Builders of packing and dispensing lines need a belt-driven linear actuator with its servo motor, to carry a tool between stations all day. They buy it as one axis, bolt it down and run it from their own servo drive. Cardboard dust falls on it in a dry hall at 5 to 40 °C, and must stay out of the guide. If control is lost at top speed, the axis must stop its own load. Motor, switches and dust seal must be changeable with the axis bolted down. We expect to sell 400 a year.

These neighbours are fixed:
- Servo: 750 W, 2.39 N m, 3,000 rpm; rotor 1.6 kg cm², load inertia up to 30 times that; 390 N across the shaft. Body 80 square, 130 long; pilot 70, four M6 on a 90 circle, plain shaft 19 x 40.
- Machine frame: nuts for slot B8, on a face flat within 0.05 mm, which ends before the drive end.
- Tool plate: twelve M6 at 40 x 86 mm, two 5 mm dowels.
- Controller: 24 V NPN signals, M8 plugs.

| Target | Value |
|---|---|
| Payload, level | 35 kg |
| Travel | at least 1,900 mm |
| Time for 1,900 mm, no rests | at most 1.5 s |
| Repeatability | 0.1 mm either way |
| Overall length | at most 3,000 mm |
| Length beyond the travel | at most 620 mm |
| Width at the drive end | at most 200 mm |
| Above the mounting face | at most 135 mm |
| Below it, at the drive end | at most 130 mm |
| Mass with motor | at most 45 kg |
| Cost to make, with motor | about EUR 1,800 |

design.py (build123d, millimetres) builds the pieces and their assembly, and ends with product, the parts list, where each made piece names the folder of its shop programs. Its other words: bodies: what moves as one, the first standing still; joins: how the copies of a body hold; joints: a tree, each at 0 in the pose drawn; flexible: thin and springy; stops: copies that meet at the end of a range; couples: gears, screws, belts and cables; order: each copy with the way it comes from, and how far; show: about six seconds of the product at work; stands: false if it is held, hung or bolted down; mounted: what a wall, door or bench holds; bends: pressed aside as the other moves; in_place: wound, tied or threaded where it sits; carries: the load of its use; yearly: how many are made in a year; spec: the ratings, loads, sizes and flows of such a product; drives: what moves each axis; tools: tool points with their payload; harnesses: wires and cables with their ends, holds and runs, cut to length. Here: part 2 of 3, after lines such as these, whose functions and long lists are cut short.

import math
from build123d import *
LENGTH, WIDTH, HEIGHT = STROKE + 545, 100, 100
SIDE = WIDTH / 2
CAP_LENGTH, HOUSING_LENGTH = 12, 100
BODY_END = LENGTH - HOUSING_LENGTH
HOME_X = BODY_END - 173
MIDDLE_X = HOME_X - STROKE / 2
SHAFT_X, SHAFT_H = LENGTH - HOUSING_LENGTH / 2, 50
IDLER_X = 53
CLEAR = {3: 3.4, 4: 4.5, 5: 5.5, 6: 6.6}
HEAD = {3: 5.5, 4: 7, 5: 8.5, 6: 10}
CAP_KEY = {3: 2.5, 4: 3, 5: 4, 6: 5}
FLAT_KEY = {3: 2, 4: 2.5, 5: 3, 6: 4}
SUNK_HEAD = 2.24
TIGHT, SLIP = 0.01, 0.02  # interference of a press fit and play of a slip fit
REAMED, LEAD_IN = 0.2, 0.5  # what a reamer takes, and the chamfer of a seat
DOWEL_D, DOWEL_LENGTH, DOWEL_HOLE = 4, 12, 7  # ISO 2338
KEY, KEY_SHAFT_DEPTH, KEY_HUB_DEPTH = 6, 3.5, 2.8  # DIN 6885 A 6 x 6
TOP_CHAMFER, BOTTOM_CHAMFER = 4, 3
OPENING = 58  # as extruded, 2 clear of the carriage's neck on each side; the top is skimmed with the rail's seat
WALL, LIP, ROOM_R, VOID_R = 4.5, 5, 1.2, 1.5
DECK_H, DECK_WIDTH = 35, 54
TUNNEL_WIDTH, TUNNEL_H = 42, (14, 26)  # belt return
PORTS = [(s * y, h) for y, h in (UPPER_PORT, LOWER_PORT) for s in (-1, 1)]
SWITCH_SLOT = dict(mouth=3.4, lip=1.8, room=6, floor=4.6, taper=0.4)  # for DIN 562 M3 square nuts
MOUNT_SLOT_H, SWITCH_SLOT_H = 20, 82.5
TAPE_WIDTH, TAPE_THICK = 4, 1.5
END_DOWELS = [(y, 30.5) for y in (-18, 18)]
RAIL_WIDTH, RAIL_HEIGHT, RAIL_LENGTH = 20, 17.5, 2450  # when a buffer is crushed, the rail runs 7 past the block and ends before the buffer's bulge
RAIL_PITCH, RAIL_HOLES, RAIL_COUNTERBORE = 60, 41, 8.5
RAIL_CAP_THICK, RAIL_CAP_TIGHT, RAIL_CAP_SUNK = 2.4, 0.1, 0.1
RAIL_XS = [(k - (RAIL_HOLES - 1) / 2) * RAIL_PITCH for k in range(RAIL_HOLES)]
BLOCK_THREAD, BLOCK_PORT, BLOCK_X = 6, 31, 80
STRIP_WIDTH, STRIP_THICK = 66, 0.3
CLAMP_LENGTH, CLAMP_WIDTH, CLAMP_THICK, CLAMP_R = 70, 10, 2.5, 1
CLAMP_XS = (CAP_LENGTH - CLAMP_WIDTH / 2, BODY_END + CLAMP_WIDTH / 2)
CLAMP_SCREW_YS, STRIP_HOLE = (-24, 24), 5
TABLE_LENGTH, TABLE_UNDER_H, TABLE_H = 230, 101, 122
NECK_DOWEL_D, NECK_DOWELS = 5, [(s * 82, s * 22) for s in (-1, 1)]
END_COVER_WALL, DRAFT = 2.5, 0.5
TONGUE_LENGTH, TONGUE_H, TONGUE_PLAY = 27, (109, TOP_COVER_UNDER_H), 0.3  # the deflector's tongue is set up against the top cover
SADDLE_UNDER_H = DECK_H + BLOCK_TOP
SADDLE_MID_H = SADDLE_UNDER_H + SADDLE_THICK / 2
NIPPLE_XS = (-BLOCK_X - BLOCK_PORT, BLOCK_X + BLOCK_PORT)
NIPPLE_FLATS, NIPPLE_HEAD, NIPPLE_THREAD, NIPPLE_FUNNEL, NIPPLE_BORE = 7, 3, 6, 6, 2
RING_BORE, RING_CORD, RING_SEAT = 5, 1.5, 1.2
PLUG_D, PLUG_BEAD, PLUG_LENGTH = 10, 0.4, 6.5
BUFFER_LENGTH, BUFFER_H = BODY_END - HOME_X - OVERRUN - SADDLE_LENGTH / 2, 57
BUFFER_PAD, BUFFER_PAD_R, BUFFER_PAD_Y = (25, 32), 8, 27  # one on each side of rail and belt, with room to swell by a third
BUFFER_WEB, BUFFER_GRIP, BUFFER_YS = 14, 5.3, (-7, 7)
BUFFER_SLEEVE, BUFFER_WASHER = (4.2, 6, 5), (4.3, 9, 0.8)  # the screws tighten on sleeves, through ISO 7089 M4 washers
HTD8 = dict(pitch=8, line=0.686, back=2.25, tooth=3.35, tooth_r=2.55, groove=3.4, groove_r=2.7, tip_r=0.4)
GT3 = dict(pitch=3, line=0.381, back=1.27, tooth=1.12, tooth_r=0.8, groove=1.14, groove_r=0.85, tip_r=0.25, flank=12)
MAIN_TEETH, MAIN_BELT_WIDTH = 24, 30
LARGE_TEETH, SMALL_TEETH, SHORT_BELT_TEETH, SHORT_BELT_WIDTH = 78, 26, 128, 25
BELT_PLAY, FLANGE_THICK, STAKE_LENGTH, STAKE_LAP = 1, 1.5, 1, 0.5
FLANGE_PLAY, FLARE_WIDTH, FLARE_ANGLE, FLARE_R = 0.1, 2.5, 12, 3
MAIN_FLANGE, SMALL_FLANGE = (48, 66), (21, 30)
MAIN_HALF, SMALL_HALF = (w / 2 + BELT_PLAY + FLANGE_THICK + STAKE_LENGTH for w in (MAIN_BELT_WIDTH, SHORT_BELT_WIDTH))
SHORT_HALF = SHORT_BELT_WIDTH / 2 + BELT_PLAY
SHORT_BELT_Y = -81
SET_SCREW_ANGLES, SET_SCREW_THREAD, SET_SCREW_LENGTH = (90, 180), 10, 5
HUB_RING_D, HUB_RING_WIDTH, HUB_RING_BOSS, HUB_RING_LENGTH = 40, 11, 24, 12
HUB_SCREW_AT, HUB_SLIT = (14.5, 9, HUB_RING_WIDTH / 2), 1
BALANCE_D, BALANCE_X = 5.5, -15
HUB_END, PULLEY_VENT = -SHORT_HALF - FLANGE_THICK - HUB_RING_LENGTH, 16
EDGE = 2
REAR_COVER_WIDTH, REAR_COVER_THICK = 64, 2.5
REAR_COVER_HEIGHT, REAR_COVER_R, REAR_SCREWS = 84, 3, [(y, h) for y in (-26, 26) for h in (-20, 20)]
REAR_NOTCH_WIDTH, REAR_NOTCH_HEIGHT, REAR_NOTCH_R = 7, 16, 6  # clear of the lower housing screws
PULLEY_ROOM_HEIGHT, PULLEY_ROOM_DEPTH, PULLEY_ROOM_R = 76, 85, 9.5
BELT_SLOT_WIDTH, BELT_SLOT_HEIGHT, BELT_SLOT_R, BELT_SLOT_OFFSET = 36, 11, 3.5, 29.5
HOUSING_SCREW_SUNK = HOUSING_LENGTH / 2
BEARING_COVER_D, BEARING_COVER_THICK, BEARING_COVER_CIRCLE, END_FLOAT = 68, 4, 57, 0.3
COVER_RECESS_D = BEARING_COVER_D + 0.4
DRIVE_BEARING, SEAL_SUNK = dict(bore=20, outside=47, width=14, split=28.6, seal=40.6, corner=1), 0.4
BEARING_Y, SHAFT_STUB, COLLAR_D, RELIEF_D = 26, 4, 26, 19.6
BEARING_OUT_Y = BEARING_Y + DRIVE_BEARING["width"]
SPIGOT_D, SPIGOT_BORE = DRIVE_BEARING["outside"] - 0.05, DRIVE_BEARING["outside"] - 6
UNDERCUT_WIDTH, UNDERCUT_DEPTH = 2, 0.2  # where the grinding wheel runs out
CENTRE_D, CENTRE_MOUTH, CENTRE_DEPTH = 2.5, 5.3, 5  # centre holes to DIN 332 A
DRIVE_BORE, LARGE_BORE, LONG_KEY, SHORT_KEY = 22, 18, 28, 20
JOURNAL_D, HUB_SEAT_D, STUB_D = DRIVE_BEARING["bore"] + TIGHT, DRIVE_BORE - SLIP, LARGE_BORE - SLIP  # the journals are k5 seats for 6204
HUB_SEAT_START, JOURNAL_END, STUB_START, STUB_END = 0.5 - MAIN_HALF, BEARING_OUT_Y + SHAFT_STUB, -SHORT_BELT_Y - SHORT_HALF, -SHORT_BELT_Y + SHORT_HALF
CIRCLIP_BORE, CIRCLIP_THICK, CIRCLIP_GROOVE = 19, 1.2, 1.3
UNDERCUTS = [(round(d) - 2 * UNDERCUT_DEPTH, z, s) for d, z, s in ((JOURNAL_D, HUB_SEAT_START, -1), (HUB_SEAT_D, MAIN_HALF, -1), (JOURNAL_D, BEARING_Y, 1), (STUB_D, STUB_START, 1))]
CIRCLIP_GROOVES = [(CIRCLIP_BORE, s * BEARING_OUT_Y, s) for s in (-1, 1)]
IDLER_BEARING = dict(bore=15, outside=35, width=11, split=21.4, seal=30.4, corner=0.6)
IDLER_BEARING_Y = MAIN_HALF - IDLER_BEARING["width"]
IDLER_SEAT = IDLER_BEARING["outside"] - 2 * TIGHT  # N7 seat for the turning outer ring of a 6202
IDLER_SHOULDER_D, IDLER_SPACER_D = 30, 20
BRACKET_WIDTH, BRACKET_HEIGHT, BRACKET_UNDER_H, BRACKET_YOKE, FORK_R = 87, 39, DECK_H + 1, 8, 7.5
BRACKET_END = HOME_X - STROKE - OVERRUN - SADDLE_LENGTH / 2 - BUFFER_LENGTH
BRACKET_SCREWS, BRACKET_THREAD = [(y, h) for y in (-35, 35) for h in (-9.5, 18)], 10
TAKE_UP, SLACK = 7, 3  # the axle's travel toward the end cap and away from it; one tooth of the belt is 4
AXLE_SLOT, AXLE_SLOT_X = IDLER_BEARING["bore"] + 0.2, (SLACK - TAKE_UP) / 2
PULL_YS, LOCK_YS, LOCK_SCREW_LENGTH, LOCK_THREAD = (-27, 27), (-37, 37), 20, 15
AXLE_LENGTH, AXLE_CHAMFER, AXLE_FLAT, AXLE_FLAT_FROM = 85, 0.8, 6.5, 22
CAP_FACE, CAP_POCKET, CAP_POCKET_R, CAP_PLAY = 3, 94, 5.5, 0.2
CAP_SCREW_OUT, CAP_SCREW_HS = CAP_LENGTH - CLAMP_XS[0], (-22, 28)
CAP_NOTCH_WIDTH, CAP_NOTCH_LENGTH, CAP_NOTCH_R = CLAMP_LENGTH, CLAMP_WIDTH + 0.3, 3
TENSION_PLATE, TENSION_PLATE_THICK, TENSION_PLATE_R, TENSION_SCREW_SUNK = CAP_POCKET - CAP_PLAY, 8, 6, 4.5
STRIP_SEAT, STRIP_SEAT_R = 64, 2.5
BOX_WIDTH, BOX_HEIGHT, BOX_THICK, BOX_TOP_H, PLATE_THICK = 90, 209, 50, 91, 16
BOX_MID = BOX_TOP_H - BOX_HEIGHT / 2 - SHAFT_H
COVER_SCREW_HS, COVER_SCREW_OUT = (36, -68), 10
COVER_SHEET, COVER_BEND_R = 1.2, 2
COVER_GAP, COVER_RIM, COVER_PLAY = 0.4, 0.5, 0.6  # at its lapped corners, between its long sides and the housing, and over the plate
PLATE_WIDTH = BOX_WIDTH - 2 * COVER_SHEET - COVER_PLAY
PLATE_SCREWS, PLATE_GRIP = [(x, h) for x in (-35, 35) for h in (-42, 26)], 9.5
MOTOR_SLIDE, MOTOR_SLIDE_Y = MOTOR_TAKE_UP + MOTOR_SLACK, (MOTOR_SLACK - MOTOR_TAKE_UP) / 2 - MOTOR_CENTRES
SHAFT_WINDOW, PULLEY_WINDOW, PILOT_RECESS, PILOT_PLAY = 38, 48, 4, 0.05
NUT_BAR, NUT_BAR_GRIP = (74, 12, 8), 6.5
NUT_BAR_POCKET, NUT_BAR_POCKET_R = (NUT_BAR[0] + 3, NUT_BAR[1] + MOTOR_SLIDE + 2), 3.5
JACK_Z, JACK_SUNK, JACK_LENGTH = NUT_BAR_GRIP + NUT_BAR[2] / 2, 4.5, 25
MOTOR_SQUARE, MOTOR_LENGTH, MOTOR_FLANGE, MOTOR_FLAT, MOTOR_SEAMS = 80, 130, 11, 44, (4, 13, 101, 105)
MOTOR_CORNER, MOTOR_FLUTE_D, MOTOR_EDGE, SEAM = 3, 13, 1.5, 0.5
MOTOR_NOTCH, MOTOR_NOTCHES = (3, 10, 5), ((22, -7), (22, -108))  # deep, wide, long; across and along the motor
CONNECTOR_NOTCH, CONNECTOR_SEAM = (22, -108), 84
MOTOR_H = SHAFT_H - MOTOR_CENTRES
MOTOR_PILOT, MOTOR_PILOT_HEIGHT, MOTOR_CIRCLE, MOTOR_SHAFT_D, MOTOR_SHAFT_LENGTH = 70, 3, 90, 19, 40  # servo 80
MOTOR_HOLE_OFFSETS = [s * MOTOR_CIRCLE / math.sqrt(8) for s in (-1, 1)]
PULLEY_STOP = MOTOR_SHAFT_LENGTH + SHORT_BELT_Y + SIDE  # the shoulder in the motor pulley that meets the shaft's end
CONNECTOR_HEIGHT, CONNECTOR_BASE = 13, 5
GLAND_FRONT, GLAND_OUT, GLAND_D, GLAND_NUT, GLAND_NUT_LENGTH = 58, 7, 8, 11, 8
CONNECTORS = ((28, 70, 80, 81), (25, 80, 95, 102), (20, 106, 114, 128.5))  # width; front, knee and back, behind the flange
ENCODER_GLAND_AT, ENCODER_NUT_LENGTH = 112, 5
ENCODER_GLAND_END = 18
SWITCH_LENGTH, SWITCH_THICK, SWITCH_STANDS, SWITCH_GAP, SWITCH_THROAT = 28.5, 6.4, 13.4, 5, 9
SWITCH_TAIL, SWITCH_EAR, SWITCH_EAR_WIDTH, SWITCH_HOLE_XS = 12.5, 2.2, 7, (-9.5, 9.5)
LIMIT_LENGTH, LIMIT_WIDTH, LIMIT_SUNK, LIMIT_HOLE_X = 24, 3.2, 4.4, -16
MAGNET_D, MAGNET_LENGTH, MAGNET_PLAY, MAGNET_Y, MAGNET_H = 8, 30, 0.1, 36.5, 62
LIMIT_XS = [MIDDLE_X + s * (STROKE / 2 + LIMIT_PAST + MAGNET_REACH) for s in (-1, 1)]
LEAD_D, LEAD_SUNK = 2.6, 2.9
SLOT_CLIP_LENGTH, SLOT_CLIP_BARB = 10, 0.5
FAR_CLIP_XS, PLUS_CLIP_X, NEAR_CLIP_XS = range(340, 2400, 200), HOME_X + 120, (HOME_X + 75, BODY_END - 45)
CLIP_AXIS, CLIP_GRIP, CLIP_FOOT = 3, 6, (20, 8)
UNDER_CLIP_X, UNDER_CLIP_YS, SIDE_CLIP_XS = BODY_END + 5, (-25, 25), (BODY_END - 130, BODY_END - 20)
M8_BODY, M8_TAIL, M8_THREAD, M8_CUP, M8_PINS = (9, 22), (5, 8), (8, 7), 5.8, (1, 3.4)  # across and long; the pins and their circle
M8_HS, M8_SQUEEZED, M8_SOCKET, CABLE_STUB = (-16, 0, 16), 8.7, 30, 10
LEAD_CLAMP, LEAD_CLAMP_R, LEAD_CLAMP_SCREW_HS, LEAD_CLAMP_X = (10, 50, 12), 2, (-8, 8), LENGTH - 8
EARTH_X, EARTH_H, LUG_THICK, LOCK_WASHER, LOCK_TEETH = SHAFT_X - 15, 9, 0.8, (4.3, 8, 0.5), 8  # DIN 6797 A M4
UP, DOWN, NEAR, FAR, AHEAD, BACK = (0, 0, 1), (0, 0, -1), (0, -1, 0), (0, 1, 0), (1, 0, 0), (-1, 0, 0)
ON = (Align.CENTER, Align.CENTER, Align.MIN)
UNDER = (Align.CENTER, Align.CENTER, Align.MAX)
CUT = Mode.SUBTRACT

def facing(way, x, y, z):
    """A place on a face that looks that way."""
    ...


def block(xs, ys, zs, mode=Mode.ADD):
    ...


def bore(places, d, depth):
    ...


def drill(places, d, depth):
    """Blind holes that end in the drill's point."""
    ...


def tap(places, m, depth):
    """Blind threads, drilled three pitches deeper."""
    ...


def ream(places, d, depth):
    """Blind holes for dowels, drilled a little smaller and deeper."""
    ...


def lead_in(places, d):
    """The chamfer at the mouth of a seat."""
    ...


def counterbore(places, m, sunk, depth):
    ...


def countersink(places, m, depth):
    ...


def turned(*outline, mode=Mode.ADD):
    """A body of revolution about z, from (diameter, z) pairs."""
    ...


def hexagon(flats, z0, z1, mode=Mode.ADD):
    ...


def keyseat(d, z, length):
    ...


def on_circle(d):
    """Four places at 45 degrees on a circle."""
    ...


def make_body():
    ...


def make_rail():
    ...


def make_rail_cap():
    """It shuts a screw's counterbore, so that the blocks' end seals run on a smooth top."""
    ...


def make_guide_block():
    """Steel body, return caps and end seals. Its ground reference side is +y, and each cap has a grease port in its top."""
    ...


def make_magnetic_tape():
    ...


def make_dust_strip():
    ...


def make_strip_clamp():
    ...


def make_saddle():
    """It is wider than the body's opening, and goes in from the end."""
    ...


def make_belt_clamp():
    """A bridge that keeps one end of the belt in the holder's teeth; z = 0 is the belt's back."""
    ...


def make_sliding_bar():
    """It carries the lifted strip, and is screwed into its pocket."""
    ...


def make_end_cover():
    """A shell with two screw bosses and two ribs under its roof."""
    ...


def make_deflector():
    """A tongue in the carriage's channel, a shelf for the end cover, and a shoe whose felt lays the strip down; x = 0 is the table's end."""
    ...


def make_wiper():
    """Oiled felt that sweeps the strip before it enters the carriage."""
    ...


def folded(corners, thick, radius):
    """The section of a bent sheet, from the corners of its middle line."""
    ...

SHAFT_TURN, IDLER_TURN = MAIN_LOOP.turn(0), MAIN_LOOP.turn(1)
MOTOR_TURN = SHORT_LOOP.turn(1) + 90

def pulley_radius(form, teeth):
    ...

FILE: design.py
def pulley_section(form, teeth):
    """A tooth stands on +x."""
    radius = pulley_radius(form, teeth)
    with BuildSketch() as section:
        with Locations(Rot(0, 0, 180 / teeth)):
            Circle(radius)
        with PolarLocations(radius, teeth, 180 / teeth):
            SlotOverall(2 * form["groove"], 2 * form["groove_r"], mode=CUT)
        fillet([v for v in section.vertices() if math.hypot(v.X, v.Y) > radius - 0.01], form["tip_r"])
    return section.sketch


def pulley_rim(half, seat, staked):
    """The end of a flange's seat, as (diameter, z): turned as a lip, which is then rolled over the flange."""
    if staked:
        return [(seat, half - STAKE_LENGTH), (seat + 2 * STAKE_LAP, half - STAKE_LENGTH), (seat + 2 * STAKE_LAP, half)]
    return [(seat, half + STAKE_LAP), (seat - 2 * STAKE_LENGTH, half + STAKE_LAP), (seat - 2 * STAKE_LENGTH, half)]


def keyed_hub(bore_d, radius, half):
    """A keyway on +x, and two set screws from the rim."""
    block((0, bore_d / 2 + KEY_HUB_DEPTH), (-KEY / 2, KEY / 2), (-half, half), CUT)
    places = [Rot(0, 0, angle) * facing(AHEAD, radius, 0, 0) for angle in SET_SCREW_ANGLES]
    bore(places, 4, radius - bore_d / 4)
    drill(places, CLEAR[4], radius - bore_d / 2 - SET_SCREW_THREAD)


def main_pulley(bore_d, staked):
    """Teeth between two seats, whose rims are staked over the flanges."""
    section = pulley_section(HTD8, MAIN_TEETH)
    cheek = MAIN_HALF - STAKE_LENGTH - FLANGE_THICK
    side = [*pulley_rim(MAIN_HALF, MAIN_FLANGE[0], staked), (bore_d + 2 * LEAD_IN, MAIN_HALF), (bore_d, MAIN_HALF - LEAD_IN)]
    with BuildPart() as wheel:
        extrude(Pos(0, 0, -cheek) * section, 2 * cheek)
        Cylinder(bore_d / 2, 2 * MAIN_HALF, mode=CUT)
        turned(*side, *((d, -z) for d, z in reversed(side)))
    return wheel.part


def make_drive_pulley(staked=True):
    wheel = main_pulley(DRIVE_BORE, staked)
    with BuildPart() as driver:
        add(wheel)
        keyed_hub(DRIVE_BORE, pulley_radius(HTD8, MAIN_TEETH), MAIN_HALF)
    return driver.part


def make_idler_pulley(staked=True):
    wheel = main_pulley(IDLER_SHOULDER_D, staked)
    ends = [facing((0, 0, s), 0, 0, s * MAIN_HALF) for s in (-1, 1)]
    with BuildPart() as idler:
        add(wheel)
        bore(ends, IDLER_SEAT, IDLER_BEARING["width"])
        lead_in(ends, IDLER_SEAT)
    return idler.part


def short_belt_teeth(teeth):
    """The toothed part of a pulley for the short belt; a tooth stands on +x. Each groove has a round floor and flanks that open outward."""
    radius, floor, flank = pulley_radius(GT3, teeth), GT3["groove_r"], GT3["flank"]
    centre = Vector(radius - GT3["groove"] + floor, 0)
    side = [centre + Vector(out, floor).rotate(Axis.Z, flank) for out in (0, floor)]
    with BuildSketch() as groove:
        with BuildLine():
            Polyline(*side, *((p.X, -p.Y) for p in reversed(side)))
            CenterArc(centre, floor, 90 + flank, 180 - 2 * flank)
        make_face()
    with BuildPart() as rim:
        with BuildSketch(Plane.XY.offset(-SHORT_HALF)) as section:
            with Locations(Rot(0, 0, 180 / teeth)):
                Circle(radius)
            with PolarLocations(0, teeth, 180 / teeth):
                add(groove.sketch, mode=CUT)
            fillet([v for v in section.vertices() if math.hypot(v.X, v.Y) > radius - 0.01], GT3["tip_r"])
        extrude(amount=2 * SHORT_HALF)
    return rim.part


def make_large_pulley():
    """It has no flanges: those of the motor pulley guide the belt."""
    teeth = short_belt_teeth(LARGE_TEETH)
    with BuildPart() as wheel:
        add(teeth)
        bore([Pos(0, 0, SHORT_HALF)], LARGE_BORE, 2 * SHORT_HALF)
        lead_in([facing((0, 0, s), 0, 0, s * SHORT_HALF) for s in (-1, 1)], LARGE_BORE)
        keyed_hub(LARGE_BORE, pulley_radius(GT3, LARGE_TEETH), SHORT_HALF)
    return wheel.part


def make_motor_pulley(staked=True):
    """A steel sleeve that the motor's shaft bears from inside; z = 0 is the belt's middle. Its hub is slit for the clamp ring, and its rim is staked over the outer flange."""
    teeth, seat = short_belt_teeth(SMALL_TEETH), SMALL_FLANGE[0]
    hub, mouth = seat - SLIP, [facing(DOWN, 0, 0, HUB_END)]
    with BuildPart() as wheel:
        add(teeth)
        turned((0, HUB_END), (hub, HUB_END), (hub, 0), (seat, 0), *pulley_rim(SMALL_HALF, seat, staked), (0, SMALL_HALF))
        bore(mouth, PULLEY_VENT, SMALL_HALF - HUB_END)
        bore(mouth, MOTOR_SHAFT_D, PULLEY_STOP - HUB_END)  # H7, for the shaft of servo 80
        chamfer(wheel.edges().group_by(Axis.Z)[0], LEAD_IN / 2)
        with Locations(Pos(0, 0, HUB_END), Pos(0, 0, HUB_END) * Rot(0, 0, 90)):
            Box(seat, HUB_SLIT, HUB_RING_LENGTH, align=ON, mode=CUT)
    return wheel.part


def make_clamp_ring():
    """With its screw at 4 N m it holds about 20 N m. Its boss keeps the inner flange against the teeth, and the hole opposite the screw balances it."""
    x, _, z = HUB_SCREW_AT
    seat = SMALL_FLANGE[0]
    with BuildPart() as clamp:
        turned((seat, 0), (HUB_RING_D, 0), (HUB_RING_D, HUB_RING_WIDTH), (HUB_RING_BOSS, HUB_RING_WIDTH), (HUB_RING_BOSS, HUB_RING_LENGTH), (seat, HUB_RING_LENGTH))
        block((0, HUB_RING_D), (-HUB_SLIT / 2, HUB_SLIT / 2), (0, HUB_RING_LENGTH), CUT)
        above = [facing(FAR, x, HUB_RING_D / 2, z)]
        counterbore(above, 4, HUB_RING_D / 2 - HUB_SCREW_AT[1], HUB_RING_D / 2)
        bore(above, 4, HUB_RING_D)
        bore([Pos(BALANCE_X, 0, HUB_RING_WIDTH)], BALANCE_D, HUB_RING_WIDTH)
    return clamp.part


def ring(inside, outside, length):
    with BuildPart() as piece:
        with BuildSketch():
            Circle(outside / 2)
            Circle(inside / 2, mode=CUT)
        extrude(amount=length)
    return piece.part


def pulley_flange(seat, outside, flare=FLARE_WIDTH):
    """A pressed ring whose rim leans away from the belt; z = 0 lies on the pulley's teeth."""
    knee, middle = outside / 2 - flare, FLANGE_THICK / 2
    section = folded([((seat + FLANGE_PLAY) / 2, middle), (knee, middle), Vector(knee, middle) + Vector(2 * flare, 0).rotate(Axis.Z, FLARE_ANGLE)], FLANGE_THICK, FLARE_R)
    with BuildPart() as flange:
        revolve(Plane.XZ * section, Axis.Z)
        Cylinder(outside / 2, outside, mode=Mode.INTERSECT)
    return flange.part


def make_main_flange():
    return pulley_flange(*MAIN_FLANGE)


def make_small_flange():
    return pulley_flange(*SMALL_FLANGE)


# Drive end

def make_drive_housing():
    """Its origin is the middle of the drive pulley."""
    half, top = HOUSING_LENGTH / 2, HEIGHT - SHAFT_H
    with BuildPart() as housing:
        block((-half, half), (-SIDE, SIDE), (-SHAFT_H, top))
        chamfer(housing.edges().filter_by(Axis.X), EDGE)
        chamfer(housing.edges().group_by(Axis.X)[-1], EDGE / 2)
        with BuildSketch(Plane.YZ.offset(half)):
            RectangleRounded(TUNNEL_WIDTH, PULLEY_ROOM_HEIGHT, PULLEY_ROOM_R)
        extrude(amount=-PULLEY_ROOM_DEPTH, mode=CUT)
        with BuildSketch(Plane.YZ):
            with GridLocations(0, 2 * BELT_SLOT_OFFSET, 1, 2):
                RectangleRounded(BELT_SLOT_WIDTH, BELT_SLOT_HEIGHT, BELT_SLOT_R)
        extrude(amount=-half, mode=CUT)
        # One bore through both cheeks seats the two 6204 bearings, H7.
        bore([facing(FAR, 0, SIDE, 0)], DRIVE_BEARING["outside"], WIDTH)
        for s in (-1, 1):
            bore([facing((0, s, 0), 0, s * SIDE, 0)], COVER_RECESS_D, BEARING_COVER_THICK)
            lead_in([facing((0, s, 0), 0, s * (SIDE - BEARING_COVER_THICK), 0)], DRIVE_BEARING["outside"])
            tap([facing((0, s, 0), x, s * (SIDE - BEARING_COVER_THICK), h) for x, h in on_circle(BEARING_COVER_CIRCLE)], 3, 8)
        counterbore([facing(AHEAD, half, y, h - SHAFT_H) for y, h in PORTS], 6, HOUSING_SCREW_SUNK, HOUSING_LENGTH)
        ream([facing(BACK, -half, y, h - SHAFT_H) for y, h in END_DOWELS], DOWEL_D + SLIP, DOWEL_HOLE)
        tap([facing(NEAR, x, -SIDE, h) for x, h in PLATE_SCREWS], 6, 12)
        tap([facing(AHEAD, half, y, h) for y, h in REAR_SCREWS], 3, 9)
        tap([facing(BACK, -half, y, BUFFER_H - SHAFT_H) for y in BUFFER_YS], 4, 9)
        tap([Pos(CLAMP_XS[1] - SHAFT_X, y, top) for y in CLAMP_SCREW_YS], 3, 9)
        tap([facing(FAR, LEAD_CLAMP_X - SHAFT_X, SIDE, h) for h in LEAD_CLAMP_SCREW_HS], 3, 9)
        tap([facing(FAR, EARTH_X - SHAFT_X, SIDE, EARTH_H - SHAFT_H)], 4, 8)
    return housing.part


def make_rear_cover():
    with BuildPart() as cover:
        with BuildSketch():
            RectangleRounded(REAR_COVER_WIDTH, REAR_COVER_HEIGHT, REAR_COVER_R)
            with Locations((0, -REAR_COVER_HEIGHT / 2)), GridLocations(REAR_COVER_WIDTH, 0, 2, 1):
                RectangleRounded(2 * REAR_NOTCH_WIDTH, 2 * REAR_NOTCH_HEIGHT, REAR_NOTCH_R, mode=CUT)
        extrude(amount=REAR_COVER_THICK)
        countersink([Pos(y, h, REAR_COVER_THICK) for y, h in REAR_SCREWS], 3, REAR_COVER_THICK)
    return cover.part


def make_cable_clamp():
    """It squeezes the soft bodies of the three switches' plugs against the housing's far cheek, which is z = 0."""
    width, length, thick = LEAD_CLAMP
    with BuildPart() as clamp:
        with BuildSketch(Plane.YZ) as section:
            Rectangle(length, thick, align=(Align.CENTER, Align.MIN))
            fillet(section.vertices().group_by(Axis.Y)[-1], LEAD_CLAMP_R)
            with Locations(*((y, 0) for y in M8_HS)):
                SlotOverall(2 * M8_SQUEEZED, M8_BODY[0], rotation=90, mode=CUT)
        extrude(amount=width / 2, both=True)
        bore([Pos(0, y, thick) for y in LEAD_CLAMP_SCREW_HS], CLEAR[3], thick)
    return clamp.part


def bearing_cover(hole):
    """Its spigot keeps the bearing's outer ring in; z = 0 is the housing's side."""
    reach = BEARING_OUT_Y + END_FLOAT / 2 - SIDE
    with BuildPart() as cover:
        turned((hole, 0), (hole, -BEARING_COVER_THICK), (SPIGOT_BORE, -BEARING_COVER_THICK), (SPIGOT_BORE, reach), (SPIGOT_D - 2 * LEAD_IN, reach),
               (SPIGOT_D, reach + LEAD_IN), (SPIGOT_D, -BEARING_COVER_THICK), (BEARING_COVER_D, -BEARING_COVER_THICK), (BEARING_COVER_D, 0))
        countersink([Pos(x, y) for x, y in on_circle(BEARING_COVER_CIRCLE)], 3, BEARING_COVER_THICK)
    return cover.part


def make_bearing_cover():
    return bearing_cover(0)


def make_bearing_retainer():
    return bearing_cover(DRIVE_BEARING["bore"] + 1)


def shaft_end(s, stock=0):
    """The drive shaft's steps as (diameter, z), from one end to the collar, with that stock on the ground diameters."""
    def seat(d, start, end):
        return [(d - 2 * LEAD_IN, start), (d + stock, start - s * (LEAD_IN + stock / 2)), (d + stock, end)]

    if s < 0:
        return [*seat(JOURNAL_D, -JOURNAL_END, HUB_SEAT_START), *seat(HUB_SEAT_D, HUB_SEAT_START, MAIN_HALF), (COLLAR_D, MAIN_HALF)]
    return [*seat(STUB_D, STUB_END, STUB_START), (RELIEF_D, STUB_START), (RELIEF_D, JOURNAL_END + 1),
            (JOURNAL_D + stock, JOURNAL_END - stock / (JOURNAL_D - RELIEF_D)), (JOURNAL_D + stock, BEARING_Y), (COLLAR_D, BEARING_Y)]


def make_drive_shaft():
    """z = 0 is the middle of the drive pulley, and +z points to the reduction box."""
    cone = (CENTRE_MOUTH - CENTRE_D) / 2 / math.tan(math.radians(30))
    with BuildPart() as shaft:
        turned((0, -JOURNAL_END), *shaft_end(-1), *reversed(shaft_end(1)), (0, STUB_END))
        for grooves, width in ((UNDERCUTS, UNDERCUT_WIDTH), (CIRCLIP_GROOVES, CIRCLIP_GROOVE)):
            for d, z, s in grooves:
                turned((d, z), (COLLAR_D, z), (COLLAR_D, z + s * width), (d, z + s * width), mode=CUT)
        ends = [Pos(0, 0, STUB_END), facing(DOWN, 0, 0, -JOURNAL_END)]
        drill(ends, CENTRE_D, CENTRE_DEPTH)
        with Locations(*ends):
            Cone(CENTRE_D / 2, CENTRE_MOUTH / 2, cone, align=UNDER, mode=CUT)
        keyseat(DRIVE_BORE, 0, LONG_KEY)
        keyseat(LARGE_BORE, -SHORT_BELT_Y, SHORT_KEY)
    return shaft.part


def make_shaft_spacer():
    return ring(DRIVE_BEARING["bore"] + 0.1, COLLAR_D, BEARING_Y - MAIN_HALF)


def make_buffer():
    """Two solid pads of polyurethane, 90 Shore A, together about 950 N/mm. The web between their feet takes the screws."""
    with BuildPart() as buffer:
        with BuildSketch():
            with GridLocations(2 * BUFFER_PAD_Y, 0, 2, 1):
                RectangleRounded(*BUFFER_PAD, BUFFER_PAD_R)
        extrude(amount=BUFFER_LENGTH, taper=DRAFT)
        with BuildSketch():
            Rectangle(2 * BUFFER_PAD_Y, BUFFER_WEB)
        extrude(amount=BUFFER_GRIP, taper=DRAFT)
        bore([Pos(y, 0, BUFFER_GRIP) for y in BUFFER_YS], BUFFER_SLEEVE[1], BUFFER_GRIP)
    return buffer.part


# Idler end

def make_idler_bracket():
    """A fork that is screwed to the tension plate, clear of the body's walls. Its yoke carries the buffer, and the axle slides in its arms.
    Its origin is the middle of the idler."""
    start, end, low = CAP_LENGTH - IDLER_X, BRACKET_END - IDLER_X, BRACKET_UNDER_H - SHAFT_H
    with BuildPart() as bracket:
        block((start, end), (-BRACKET_WIDTH / 2, BRACKET_WIDTH / 2), (low, low + BRACKET_HEIGHT))
        chamfer(bracket.edges().filter_by(Axis.Z), EDGE)
        with BuildSketch(Plane.XY.offset(low)):
            with Locations((start, 0)):
                RectangleRounded(2 * (end - BRACKET_YOKE - start), TUNNEL_WIDTH, FORK_R)
        extrude(amount=BRACKET_HEIGHT, mode=CUT)
        with BuildSketch(Plane.XZ):
            with Locations((AXLE_SLOT_X, 0)):
                SlotCenterToCenter(TAKE_UP + SLACK, AXLE_SLOT)
        extrude(amount=BRACKET_WIDTH, both=True, mode=CUT)
        tap([facing(BACK, start, y, h) for y, h in BRACKET_SCREWS], 4, BRACKET_THREAD)
        # In each arm a tension screw draws the axle back, and a set screw locks it.
        bore([facing(BACK, start, y, 0) for y in PULL_YS], CLEAR[5], -start)
        locks = [facing(BACK, start, y, 0) for y in LOCK_YS]
        bore(locks, 5, -start)
        drill(locks, CLEAR[5], -start - TAKE_UP - AXLE_SLOT / 2 - LOCK_THREAD)
        bore([facing(AHEAD, end, y, BUFFER_H - SHAFT_H) for y in BUFFER_YS], 4, BRACKET_YOKE + 1)
    return bracket.part


def make_idler_axle():
    """The flats face the tension plate; the tension screws go through them."""
    bar = IDLER_BEARING["bore"]
    with BuildPart() as axle:
        Cylinder((bar - TIGHT) / 2, AXLE_LENGTH)  # seat for 6202 under a turning outer ring, g6
        chamfer(axle.edges().filter_by(GeomType.CIRCLE), AXLE_CHAMFER)
        for s in (-1, 1):
            block((-bar, bar), (AXLE_FLAT, bar), (s * AXLE_FLAT_FROM, s * AXLE_LENGTH), CUT)
        bore([facing(FAR, 0, AXLE_FLAT, z) for z in PULL_YS], 5, bar)
    return axle.part


def make_idler_sleeve():
    return ring(IDLER_BEARING["bore"] + 0.1, IDLER_SPACER_D, 2 * IDLER_BEARING_Y)


def make_idler_spacer():
    return ring(IDLER_BEARING["bore"] + 0.1, IDLER_SPACER_D, (TUNNEL_WIDTH - END_FLOAT) / 2 - MAIN_HALF)


def make_tension_plate():
    """z = 0 lies on the body's end, with the origin in line with the idler. The dust strip is clamped on the seat that rises from its upper edge."""
    top, edge = HEIGHT - SHAFT_H, TENSION_PLATE / 2
    with BuildPart() as plate:
        with BuildSketch() as outline:
            RectangleRounded(TENSION_PLATE, TENSION_PLATE, TENSION_PLATE_R)
            Rectangle(STRIP_SEAT, top, align=(Align.CENTER, Align.MIN))
            fillet(outline.vertices().group_by(Axis.Y)[-2].filter_by_position(Axis.X, -STRIP_SEAT / 2, STRIP_SEAT / 2), STRIP_SEAT_R)
        extrude(amount=TENSION_PLATE_THICK)
        countersink([Pos(y, h - SHAFT_H, TENSION_PLATE_THICK) for y, h in PORTS], 6, TENSION_PLATE_THICK)
        countersink([Pos(y, h, TENSION_PLATE_THICK) for y, h in BRACKET_SCREWS], 4, TENSION_PLATE_THICK)
        counterbore([Pos(y, 0, TENSION_PLATE_THICK) for y in PULL_YS], 5, TENSION_SCREW_SUNK, TENSION_PLATE_THICK)
        bore([Pos(y, 0, TENSION_PLATE_THICK) for y in LOCK_YS], CLEAR[5], TENSION_PLATE_THICK)
        tap([facing(FAR, y, top, CAP_SCREW_OUT) for y in CLAMP_SCREW_YS], 3, 9)
        tap([facing(BACK, -edge, h, CAP_SCREW_OUT) for h in CAP_SCREW_HS], 3, 8)
    return plate.part


def make_end_cap():
    """z = 0 lies on the body's end, with the origin in line with the idler. It comes off with the module bolted down and the strip clamped."""
    with BuildPart() as cap:
        with BuildSketch() as outline:
            Rectangle(WIDTH, HEIGHT)
            chamfer(outline.vertices().group_by(Axis.Y)[-1], TOP_CHAMFER)
            chamfer(outline.vertices().group_by(Axis.Y)[0], BOTTOM_CHAMFER)
        extrude(amount=CAP_LENGTH)
        with BuildSketch():
            RectangleRounded(CAP_POCKET, CAP_POCKET, CAP_POCKET_R)
        extrude(amount=CAP_LENGTH - CAP_FACE, mode=CUT)
        rim = (HEIGHT - CAP_POCKET) / 2
        # A notch under the strip clamp, and two screws in the far side
        with BuildSketch(Plane.XZ.offset(-HEIGHT / 2)):
            RectangleRounded(CAP_NOTCH_WIDTH, 2 * CAP_NOTCH_LENGTH, CAP_NOTCH_R)
        extrude(amount=rim, mode=CUT)
        countersink([facing(BACK, -SIDE, h, CAP_SCREW_OUT) for h in CAP_SCREW_HS], 3, rim)
    return cap.part


# Reduction box and motor; z = 0 is the housing's side, the origin is on the drive shaft, and +y is up.

def make_reduction_plate():
    with BuildPart() as plate:
        with Locations((0, BOX_MID)):
            Box(PLATE_WIDTH, BOX_HEIGHT, PLATE_THICK, align=ON)
        chamfer(plate.edges().filter_by(Axis.Z), LEAD_IN)
        bore([Pos(0, 0, PLATE_THICK)], SHAFT_WINDOW, PLATE_THICK)
        counterbore([Pos(x, h, PLATE_THICK) for x, h in PLATE_SCREWS], 6, PLATE_THICK - PLATE_GRIP, PLATE_THICK)
        # The motor's face, servo 80: its pilot and its four screws slide in slots to tension the short belt
        for places, width, depth in (([(0, 0)], MOTOR_PILOT + PILOT_PLAY, PILOT_RECESS), ([(0, 0)], PULLEY_WINDOW, PLATE_THICK), (on_circle(MOTOR_CIRCLE), CLEAR[6], PLATE_THICK)):
            with BuildSketch():
                with Locations((0, MOTOR_SLIDE_Y)), Locations(*places):
                    SlotCenterToCenter(MOTOR_SLIDE, width, rotation=90)
            extrude(amount=depth, mode=CUT)
        # The screws go into two nut bars, and a jack screw in the lower edge draws the lower bar down
        with BuildSketch(Plane.XY.offset(NUT_BAR_GRIP)):
            with Locations(*((0, MOTOR_SLIDE_Y + y) for y in MOTOR_HOLE_OFFSETS)):
                RectangleRounded(*NUT_BAR_POCKET, NUT_BAR_POCKET_R)
        extrude(amount=PLATE_THICK, mode=CUT)
        counterbore([facing(NEAR, 0, BOX_MID - BOX_HEIGHT / 2, JACK_Z)], 4, JACK_SUNK, JACK_LENGTH)
        tap([facing((s, 0, 0), s * PLATE_WIDTH / 2, h - SHAFT_H, COVER_SCREW_OUT) for s in (-1, 1) for h in COVER_SCREW_HS], 4, 8)
    return plate.part


def make_nut_bar():
    """It takes two of the motor's screws. Both bars are tapped for the jack screw, so that one piece serves."""
    _, width, thick = NUT_BAR
    with BuildPart() as bar:
        Box(*NUT_BAR, align=ON)
        bore([Pos(x, 0, thick) for x in MOTOR_HOLE_OFFSETS], 6, thick)
        bore([facing(NEAR, 0, -width / 2, thick / 2)], 4, width)
    return bar.part


def cover_sides():
    """For its long sides, which lap over the plate's edges, and its short ones: how far out they stand, the level of their rims, and half their length."""
    return (BOX_WIDTH / 2, COVER_RIM, BOX_HEIGHT / 2), (BOX_HEIGHT / 2, PLATE_THICK, BOX_WIDTH / 2 - COVER_SHEET - COVER_GAP)


def make_reduction_cover():
    """A tray with four folded sides."""
    bend, middle = COVER_BEND_R + COVER_SHEET, COVER_SHEET / 2
    web, relief = BOX_THICK - middle, BOX_THICK - bend - COVER_SHEET
    sections = [folded([(middle - out, rim), (middle - out, web), (out - middle, web), (out - middle, rim)], COVER_SHEET, COVER_BEND_R) for out, rim, _ in cover_sides()]
    (x, long_rim, long), (y, short_rim, short) = cover_sides()
    with BuildPart() as cover:
        extrude(Pos(0, BOX_MID) * (Plane.XZ * sections[0]), y - bend, both=True)
        extrude(Pos(0, BOX_MID) * (Plane.YZ * sections[1]), x - bend, both=True)
        for s in (-1, 1):
            # The sides widen and shut the corners, all but the bend reliefs
            block((s * x, s * (x - COVER_SHEET)), (BOX_MID - long, BOX_MID + long), (long_rim, relief))
            block((-short, short), (BOX_MID + s * y, BOX_MID + s * (y - COVER_SHEET)), (short_rim, relief))
            bore([facing((s, 0, 0), s * x, h - SHAFT_H, COVER_SCREW_OUT) for h in COVER_SCREW_HS], CLEAR[4], COVER_SHEET)
    return cover.part

def make_motor_case():
    """z = 0 is the flange's face and the shaft points to +z; the power and encoder connectors stand on -y."""
    half = MOTOR_SQUARE / 2
    with BuildPart() as case:
        with BuildSketch() as stator:
            Rectangle(MOTOR_SQUARE, MOTOR_SQUARE)
            chamfer(stator.vertices(), half - MOTOR_FLAT / 2)
            with Locations(*on_circle(MOTOR_CIRCLE)):
                Circle(MOTOR_FLUTE_D / 2, mode=CUT)
        extrude(amount=-MOTOR_LENGTH)
        chamfer(case.edges().group_by(Axis.Z)[0], MOTOR_EDGE)
        with BuildSketch() as flange:
            Rectangle(MOTOR_SQUARE, MOTOR_SQUARE)
            chamfer(flange.vertices(), MOTOR_CORNER)
        extrude(amount=-MOTOR_FLANGE)
        bore([Pos(x, y) for x, y in on_circle(MOTOR_CIRCLE)], CLEAR[6], MOTOR_FLANGE)
        for seam in MOTOR_SEAMS:
            with BuildSketch(Plane.XY.offset(-seam)):
                Rectangle(2 * MOTOR_SQUARE, 2 * MOTOR_SQUARE)
                offset((flange if seam < MOTOR_FLANGE else stator).sketch, -SEAM, kind=Kind.INTERSECTION, mode=CUT)
            extrude(amount=-SEAM, mode=CUT)
        deep, wide, long = MOTOR_NOTCH
        with Locations(*((s * half, y, z) for s in (-1, 1) for y, z in MOTOR_NOTCHES)):
            Box(2 * deep, wide, long, mode=CUT)
        with Locations(*((s * CONNECTOR_NOTCH[0], -half, CONNECTOR_NOTCH[1]) for s in (-1, 1))):
            Box(wide, 2 * deep, long, mode=CUT)
        Cylinder((MOTOR_PILOT - SLIP) / 2, MOTOR_PILOT_HEIGHT, align=ON)
        bore([Pos(0, 0, MOTOR_PILOT_HEIGHT)], MOTOR_SHAFT_D + 0.06, MOTOR_PILOT_HEIGHT + MOTOR_SHAFT_LENGTH + 0.05)
        # Each connector is a sloping hood on a base, with a gland for its cable.
        base, out, gland = -half - CONNECTOR_BASE, -half - CONNECTOR_HEIGHT, -half - GLAND_OUT
        for width, front, knee, back in CONNECTORS:
            block((SEAM - width / 2, width / 2 - SEAM), (SEAM - half, base), (-front, -back))
            with BuildSketch(Plane.YZ):
                Polygon((base, -front), (out, -front), (out, -knee), (base, -back), align=None)
            extrude(amount=width / 2, both=True)
        with BuildSketch(Plane.XY.offset(-CONNECTOR_SEAM)):
            with Locations((0, base)):
                Rectangle(MOTOR_SQUARE, CONNECTOR_HEIGHT, align=(Align.CENTER, Align.MAX))
                Rectangle(CONNECTORS[1][0] - 2 * SEAM, base - out - SEAM, align=(Align.CENTER, Align.MAX), mode=CUT)
        extrude(amount=-SEAM, mode=CUT)
        with BuildSketch(Plane.YZ.offset(ENCODER_GLAND_END)):
            with Locations((gland, -ENCODER_GLAND_AT)):
                RegularPolygon(GLAND_NUT / 2, 6, major_radius=False, rotation=30)
        extrude(amount=-ENCODER_NUT_LENGTH)
        with BuildSketch(Plane.XY.offset(-GLAND_FRONT)):
            with Locations((0, gland)):
                RegularPolygon(GLAND_NUT / 2, 6, major_radius=False)
        extrude(amount=-GLAND_NUT_LENGTH)
        with Locations(Pos(0, gland, -GLAND_FRONT), facing(AHEAD, ENCODER_GLAND_END, gland, -ENCODER_GLAND_AT)):
            Cylinder(GLAND_D / 2, 2 * GLAND_NUT_LENGTH, align=UNDER)
    return case.part


def make_motor_shaft():
    with BuildPart() as shaft:
        Cylinder((MOTOR_SHAFT_D - TIGHT) / 2, 2 * MOTOR_SHAFT_LENGTH)
        chamfer(shaft.edges().group_by(Axis.Z)[-1], 0.5)
    return shaft.part


# Other bought parts

def make_switch():
    """z = 0 is its mounting face; the fork points to +y."""
    tip = SWITCH_LENGTH - SWITCH_TAIL
    with BuildPart() as switch:
        with BuildSketch():
            SlotCenterToCenter(2 * SWITCH_HOLE_XS[1], SWITCH_EAR_WIDTH)
            with Locations(*((x, 0) for x in SWITCH_HOLE_XS)):
                Circle(CLEAR[3] / 2, mode=CUT)
        extrude(amount=SWITCH_EAR)
        sides = (-SWITCH_THICK / 2, SWITCH_THICK / 2)
        block(sides, (-SWITCH_TAIL, tip), (0, SWITCH_STANDS))
        block(sides, (tip - SWITCH_THROAT, tip), ((SWITCH_STANDS - SWITCH_GAP) / 2, (SWITCH_STANDS + SWITCH_GAP) / 2), CUT)
    return switch.part


def make_limit_switch():
    """Its sensor drops into the slot, and its ear is screwed to a square nut; z = 0 is the body's side."""
    with BuildPart() as switch:
        with BuildSketch():
            SlotCenterPoint(((LIMIT_HOLE_X + LIMIT_LENGTH / 4) / 2, 0), (LIMIT_HOLE_X, 0), SWITCH_EAR_WIDTH)
        extrude(amount=SWITCH_EAR)
        Box(LIMIT_LENGTH, LIMIT_WIDTH, LIMIT_SUNK, align=UNDER)
        bore([Pos(LIMIT_HOLE_X, 0, SWITCH_EAR)], CLEAR[3], SWITCH_EAR)
    return switch.part


def make_magnet():
    """A neodymium rod with its poles at its ends. It lies along the travel, as the limit switches sense the field along their slot.
    That field is 7 mT opposite the rod; they trip at 3, which the 2 mT beyond its ends doesn't reach."""
    with BuildPart() as magnet:
        Cylinder(MAGNET_D / 2, MAGNET_LENGTH, align=ON)
        chamfer(magnet.edges().filter_by(GeomType.CIRCLE), 0.2)
    return magnet.part


def make_switch_plug(pins):
    """M8 x 1, moulded on a switch's lead; z = 0 is the shoulder behind its thread."""
    (body, body_length), (tail, tail_length), (nose, nose_length), (pin, circle) = M8_BODY, M8_TAIL, M8_THREAD, M8_PINS
    with BuildPart() as plug:
        turned((0, -body_length - tail_length), (tail, -body_length - tail_length), (body, -body_length), (body, 0), (nose, 0), (nose, nose_length), (M8_CUP, nose_length), (M8_CUP, 0), (0, 0))
        with PolarLocations(circle / 2, pins):
            Cylinder(pin / 2, nose_length - pin, align=ON)
    return plug.part


def make_slot_clip():
    """It snaps behind the lips of a switch slot, and keeps the lead, which lies along x, on the slot's floor; z = 0 is the body's side."""
    mouth, lip, floor = (SWITCH_SLOT[key] for key in ("mouth", "lip", "floor"))
    half = [(mouth / 2, 0), (mouth / 2, -lip), (mouth / 2 + SLOT_CLIP_BARB, -lip), (mouth / 2, -floor)]
    with BuildPart() as clip:
        with BuildSketch(Plane.YZ):
            Polygon(*((-u, v) for u, v in half), *reversed(half), align=None)
            with Locations((0, -LEAD_SUNK)):
                Circle(LEAD_D / 2, mode=CUT)
                Rectangle(0.6 * LEAD_D, LEAD_D, align=(Align.CENTER, Align.MAX), mode=CUT)
        extrude(amount=SLOT_CLIP_LENGTH / 2, both=True)
    return clip.part


def make_cable_clip():
    """A self-adhesive clip; the lead lies along x."""
    with BuildPart() as clip:
        Box(*CLIP_FOOT, 1, align=ON)
        with BuildSketch(Plane.YZ):
            with Locations((0, CLIP_AXIS)):
                Circle(LEAD_D / 2 + 1)
                Circle(LEAD_D / 2, mode=CUT)
                Rectangle(0.6 * LEAD_D, LEAD_D, align=(Align.CENTER, Align.MIN), mode=CUT)
        extrude(amount=CLIP_GRIP / 2, both=True)
    return clip.part


def make_plug():
    """Its bead snaps behind the body's wall."""
    with BuildPart() as plug:
        turned((0, -1), (PLUG_D - 2.4, -1), (PLUG_D - 2.4, -PLUG_LENGTH), (PLUG_D - 0.6, -PLUG_LENGTH), (PLUG_D + PLUG_BEAD, -WALL - PLUG_BEAD),
               (PLUG_D, -WALL), (PLUG_D, 0), (PLUG_D + 2, 0), (PLUG_D + 1.4, 0.8), (0, 0.8))
    return plug.part


def make_grease_nipple():
    """DIN 3405 A, M6: its funnel takes a pointed nozzle through the hole in the body's wall."""
    with BuildPart() as nipple:
        hexagon(NIPPLE_FLATS, 0, NIPPLE_HEAD)
        Cylinder(6 / 2, NIPPLE_THREAD, align=UNDER)
        bore([Pos(0, 0, NIPPLE_HEAD)], NIPPLE_BORE, NIPPLE_HEAD + NIPPLE_THREAD)
        with Locations((0, 0, NIPPLE_HEAD)):
            Cone(0, NIPPLE_FUNNEL / 2, NIPPLE_HEAD / 2, align=UNDER, mode=CUT)
    return nipple.part


def make_inner_ring(size):
    blank = ring(size["bore"], size["split"], size["width"])
    with BuildPart() as inner:
        add(blank)
        fillet(inner.edges().filter_by(GeomType.CIRCLE).group_by(SortBy.RADIUS)[0], size["corner"])
    return inner.part


def make_outer_ring(size):
    """With the balls and the two seals, which lie under the rings' faces."""
    blank = ring(size["split"] + 0.1, size["outside"], size["width"])
    with BuildPart() as outer:
        add(blank)
        fillet(outer.edges().filter_by(GeomType.CIRCLE).group_by(SortBy.RADIUS)[-1], size["corner"])
        bore([facing(DOWN, 0, 0, 0), Pos(0, 0, size["width"])], size["seal"], SEAL_SUNK)
    return outer.part


def make_circlip():
    """DIN 471, 20 x 1.2."""
    with BuildPart() as clip:
        with BuildSketch():
            with Locations((-0.5, 0)):
                Circle(CIRCLIP_BORE / 2 + 2.1)
            with PolarLocations(CIRCLIP_BORE / 2 + 2, 2, -17, 68):
                Circle(2.2)
                Circle(1, mode=CUT)
            Circle(CIRCLIP_BORE / 2, mode=CUT)
            Rectangle(CIRCLIP_BORE, 2.6, align=(Align.MIN, Align.CENTER), mode=CUT)
        extrude(amount=CIRCLIP_THICK)
    return clip.part


def make_key(length):
    """It lies along z, on x = 0."""
    with BuildPart() as key:
        with BuildSketch(Plane.YZ):
            SlotOverall(length, KEY, rotation=90)
        extrude(amount=KEY)
    return key.part


def make_dowel(d):
    with BuildPart() as dowel:
        Cylinder(d / 2, DOWEL_LENGTH, align=ON)
        chamfer(dowel.edges().filter_by(GeomType.CIRCLE), d / 10)
    return dowel.part


def make_square_nut():
    """DIN 562, M3."""
    with BuildPart() as nut:
        Box(5.5, 5.5, 1.8, align=UNDER)
        bore([Pos()], 3, 1.8)
    return nut.part


def make_washer(size):
    return ring(*size)


def make_buffer_sleeve():
    return ring(*BUFFER_SLEEVE)


def make_lock_washer():
    """Its teeth bite through the anodising."""
    inside, outside, thick = LOCK_WASHER
    with BuildPart() as washer:
        with BuildSketch():
            Circle(outside / 2)
            Circle(inside / 2, mode=CUT)
            with PolarLocations(outside / 2, LOCK_TEETH):
                Rectangle((outside - inside) / 2, outside / LOCK_TEETH, mode=CUT)
        extrude(amount=thick)
    return washer.part


def screw(m, length, head, key, deep):
    """A shank under a head's outline, with a hexagon socket."""
    top = head[-1][1]
    with BuildPart() as piece:
        turned((0, -length), (0.8 * m, -length), (m, 0.1 * m - length), *head, (0, top))
        hexagon(key, top - deep, top, CUT)
    return piece.part


def make_cap_screw(m, length):
    return screw(m, length, [(m, 0), (HEAD[m], 0), (HEAD[m], 0.9 * m), (HEAD[m] - 0.2 * m, m)], CAP_KEY[m], 0.55 * m)


def make_sunk_screw(m, length):
    return screw(m, length, [(m, (1 - SUNK_HEAD) * m / 2), (SUNK_HEAD * m, 0)], FLAT_KEY[m], 0.44 * m)


def make_button_screw(m, length):
    return screw(m, length, [(m, 0), (1.9 * m, 0), (1.9 * m, 0.1 * m), (1.5 * m, 0.35 * m), (0.85 * m, 0.55 * m)], FLAT_KEY[m], 0.33 * m)


def make_set_screw(m, length):
    return screw(m, length, [(m, 0)], m / 2, 0.4 * length)


def make_tapping_screw():
    with BuildPart() as piece:
        turned((0, -9.5), (0.6, -9.5), (2.9, -7.2), (2.9, 0), (5.5, 0), (5.5, 1.4), (3.6, 2.4), (0, 2.4))
        with Locations(Pos(0, 0, 2.4), Pos(0, 0, 2.4) * Rot(0, 0, 90)):
            Box(2.9, 0.6, 1.3, align=UNDER, mode=CUT)
    return piece.part


# Places. The reduction box hangs lowest, so the body's underside lies BASE_Z above the floor.
BASE_Z = BOX_HEIGHT - BOX_TOP_H


def spot(x, y, h):
    return [x, y, BASE_Z + h]


def at(x, y, h, way=UP):
    return facing(way, *spot(x, y, h))


DRIVE = at(SHAFT_X, 0, SHAFT_H, NEAR) * Rot(0, 0, SHAFT_TURN)
LARGE = DRIVE * Pos(0, 0, -SHORT_BELT_Y)
AXLE = at(IDLER_X, 0, SHAFT_H, NEAR)
IDLER = AXLE * Rot(0, 0, IDLER_TURN)
MOTOR = at(SHAFT_X, -SIDE, MOTOR_H, NEAR)
ROTOR = MOTOR * Rot(0, 0, MOTOR_TURN)
SMALL = ROTOR * Pos(0, 0, -SHORT_BELT_Y - SIDE)
HUB_RING = SMALL * Pos(0, 0, HUB_END)
HUBS = [(DRIVE, DRIVE_BORE), (LARGE, LARGE_BORE)]
BOX = at(SHAFT_X, -SIDE, SHAFT_H, NEAR)
CHEEKS = [BOX, at(SHAFT_X, SIDE, SHAFT_H, FAR)]
REAR = at(LENGTH, 0, SHAFT_H, AHEAD)
TAIL = at(CAP_LENGTH, 0, SHAFT_H, BACK) * Rot(0, 0, 180)
BUFFERS = [at(BRACKET_END, 0, BUFFER_H, AHEAD), at(BODY_END, 0, BUFFER_H, BACK)]
HOME_SWITCH = at(HOME_X, -SIDE, SWITCH_SLOT_H, NEAR)
LIMITS = [at(x, SIDE, SWITCH_SLOT_H, FAR) for x in LIMIT_XS]
SWITCH_HOLES = [*(HOME_SWITCH * Pos(x, 0, 0) for x in SWITCH_HOLE_XS), *(place * Pos(LIMIT_HOLE_X, 0, 0) for place in LIMITS)]
SWITCH_PLUGS = [at(LENGTH, SIDE + M8_BODY[0] / 2, SHAFT_H + h, AHEAD) for h in M8_HS]
HALVES = [at(HOME_X, 0, 0) * Rot(0, 0, turn) for turn in (180, 0)]
TABLE_ENDS = [half * Pos(TABLE_LENGTH / 2, 0, 0) for half in HALVES]
DEFLECTORS = [Pos(0, TONGUE_PLAY / 2, 0) * end for end in TABLE_ENDS]
CLIPS = [*(at(UNDER_CLIP_X, y, 0, DOWN) * Rot(0, 0, -90) for y in UNDER_CLIP_YS), *(at(x, SIDE, SHAFT_H, FAR) for x in SIDE_CLIP_XS)]
SLOT_CLIPS = [at(x, s * SIDE, SWITCH_SLOT_H, (0, s, 0)) for s, xs in ((-1, NEAR_CLIP_XS), (1, (*FAR_CLIP_XS, PLUS_CLIP_X))) for x in xs]
STRIP_TOP_H = HEIGHT + STRIP_THICK


def both_sides(place, out):
    """Two places that look away from each other along an axis."""
    return [place * Rot(turn, 0, 0) * Pos(0, 0, out) for turn in (0, 180)]


def flange_places(place, half):
    return both_sides(place, half - STAKE_LENGTH - FLANGE_THICK)


if __name__ == "__main__":
    guide_block, tape, strip_clamp, belt_clamp, sliding_bar = make_guide_block(), make_magnetic_tape(), make_strip_clamp(), make_belt_clamp(), make_sliding_bar()
    end_cover, deflector, nut_bar, buffer, idler_spacer = make_end_cover(), make_deflector(), make_nut_bar(), make_buffer(), make_idler_spacer()
    main_flange, small_flange, dowel, neck_dowel = make_main_flange(), make_small_flange(), make_dowel(DOWEL_D), make_dowel(NECK_DOWEL_D)
    drive_inner, drive_outer = make_inner_ring(DRIVE_BEARING), make_outer_ring(DRIVE_BEARING)
    idler_inner, idler_outer = make_inner_ring(IDLER_BEARING), make_outer_ring(IDLER_BEARING)
    limit_switch, clip, plug, nipple, circlip = make_limit_switch(), make_cable_clip(), make_plug(), make_grease_nipple(), make_circlip()
    o_ring, square_nut, slot_clip = Torus((RING_BORE + RING_CORD) / 2, RING_CORD / 2), make_square_nut(), make_slot_clip()
    cap = {size: make_cap_screw(*size) for size in ((3, 20), (4, 20), (4, JACK_LENGTH), (5, 10), (5, 18), (5, 25), (5, 50), (6, 20), (6, 25), (6, 65))}
    sunk = {size: make_sunk_screw(*size) for size in ((3, 10), (4, 16), (6, 25))}
    button = {size: make_button_screw(*size) for size in ((3, 6), (3, 8), (4, 8), (4, 12))}
    set_screw, lock_screw, switch_plug = make_set_screw(4, SET_SCREW_LENGTH), make_set_screw(5, LOCK_SCREW_LENGTH), make_switch_plug(3)
    tapping, rail_cap, wiper, buffer_sleeve, buffer_washer = make_tapping_screw(), make_rail_cap(), make_wiper(), make_buffer_sleeve(), make_washer(BUFFER_WASHER)
    assembly = Compound(children=[
        at(0, 0, 0) * make_body(),  # Body-1
        at(MIDDLE_X, 0, DECK_H) * make_rail(),  # Rail-1
        *[at(MIDDLE_X + x, 0, DECK_H + RAIL_HEIGHT - RAIL_COUNTERBORE) * cap[5, 18] for x in RAIL_XS],  # Rail screw
        *[at(MIDDLE_X + x, 0, DECK_H + RAIL_HEIGHT - RAIL_CAP_SUNK) * rail_cap for x in RAIL_XS],  # Rail cap
        *[at((CAP_LENGTH + BODY_END) / 2, s * (OPENING + TAPE_WIDTH) / 2, HEIGHT) * tape for s in (-1, 1)],  # Magnetic tape
        at(0, 0, HEIGHT) * make_dust_strip(),  # Dust strip-1
        *[at(x, 0, STRIP_TOP_H) * strip_clamp for x in CLAMP_XS],  # Strip clamp
        *[at(x, y, STRIP_TOP_H + CLAMP_THICK) * sunk[3, 10] for x in CLAMP_XS for y in CLAMP_SCREW_YS],  # Strip screw
        *[at(HOME_X + x, SIDE, SADDLE_MID_H, FAR) * plug for x in NIPPLE_XS],  # Grease hole plug

        *[at(HOME_X + s * BLOCK_X, 0, DECK_H) * guide_block for s in (-1, 1)],  # Guide block
        at(HOME_X, 0, SADDLE_UNDER_H) * make_saddle(),  # Saddle-1
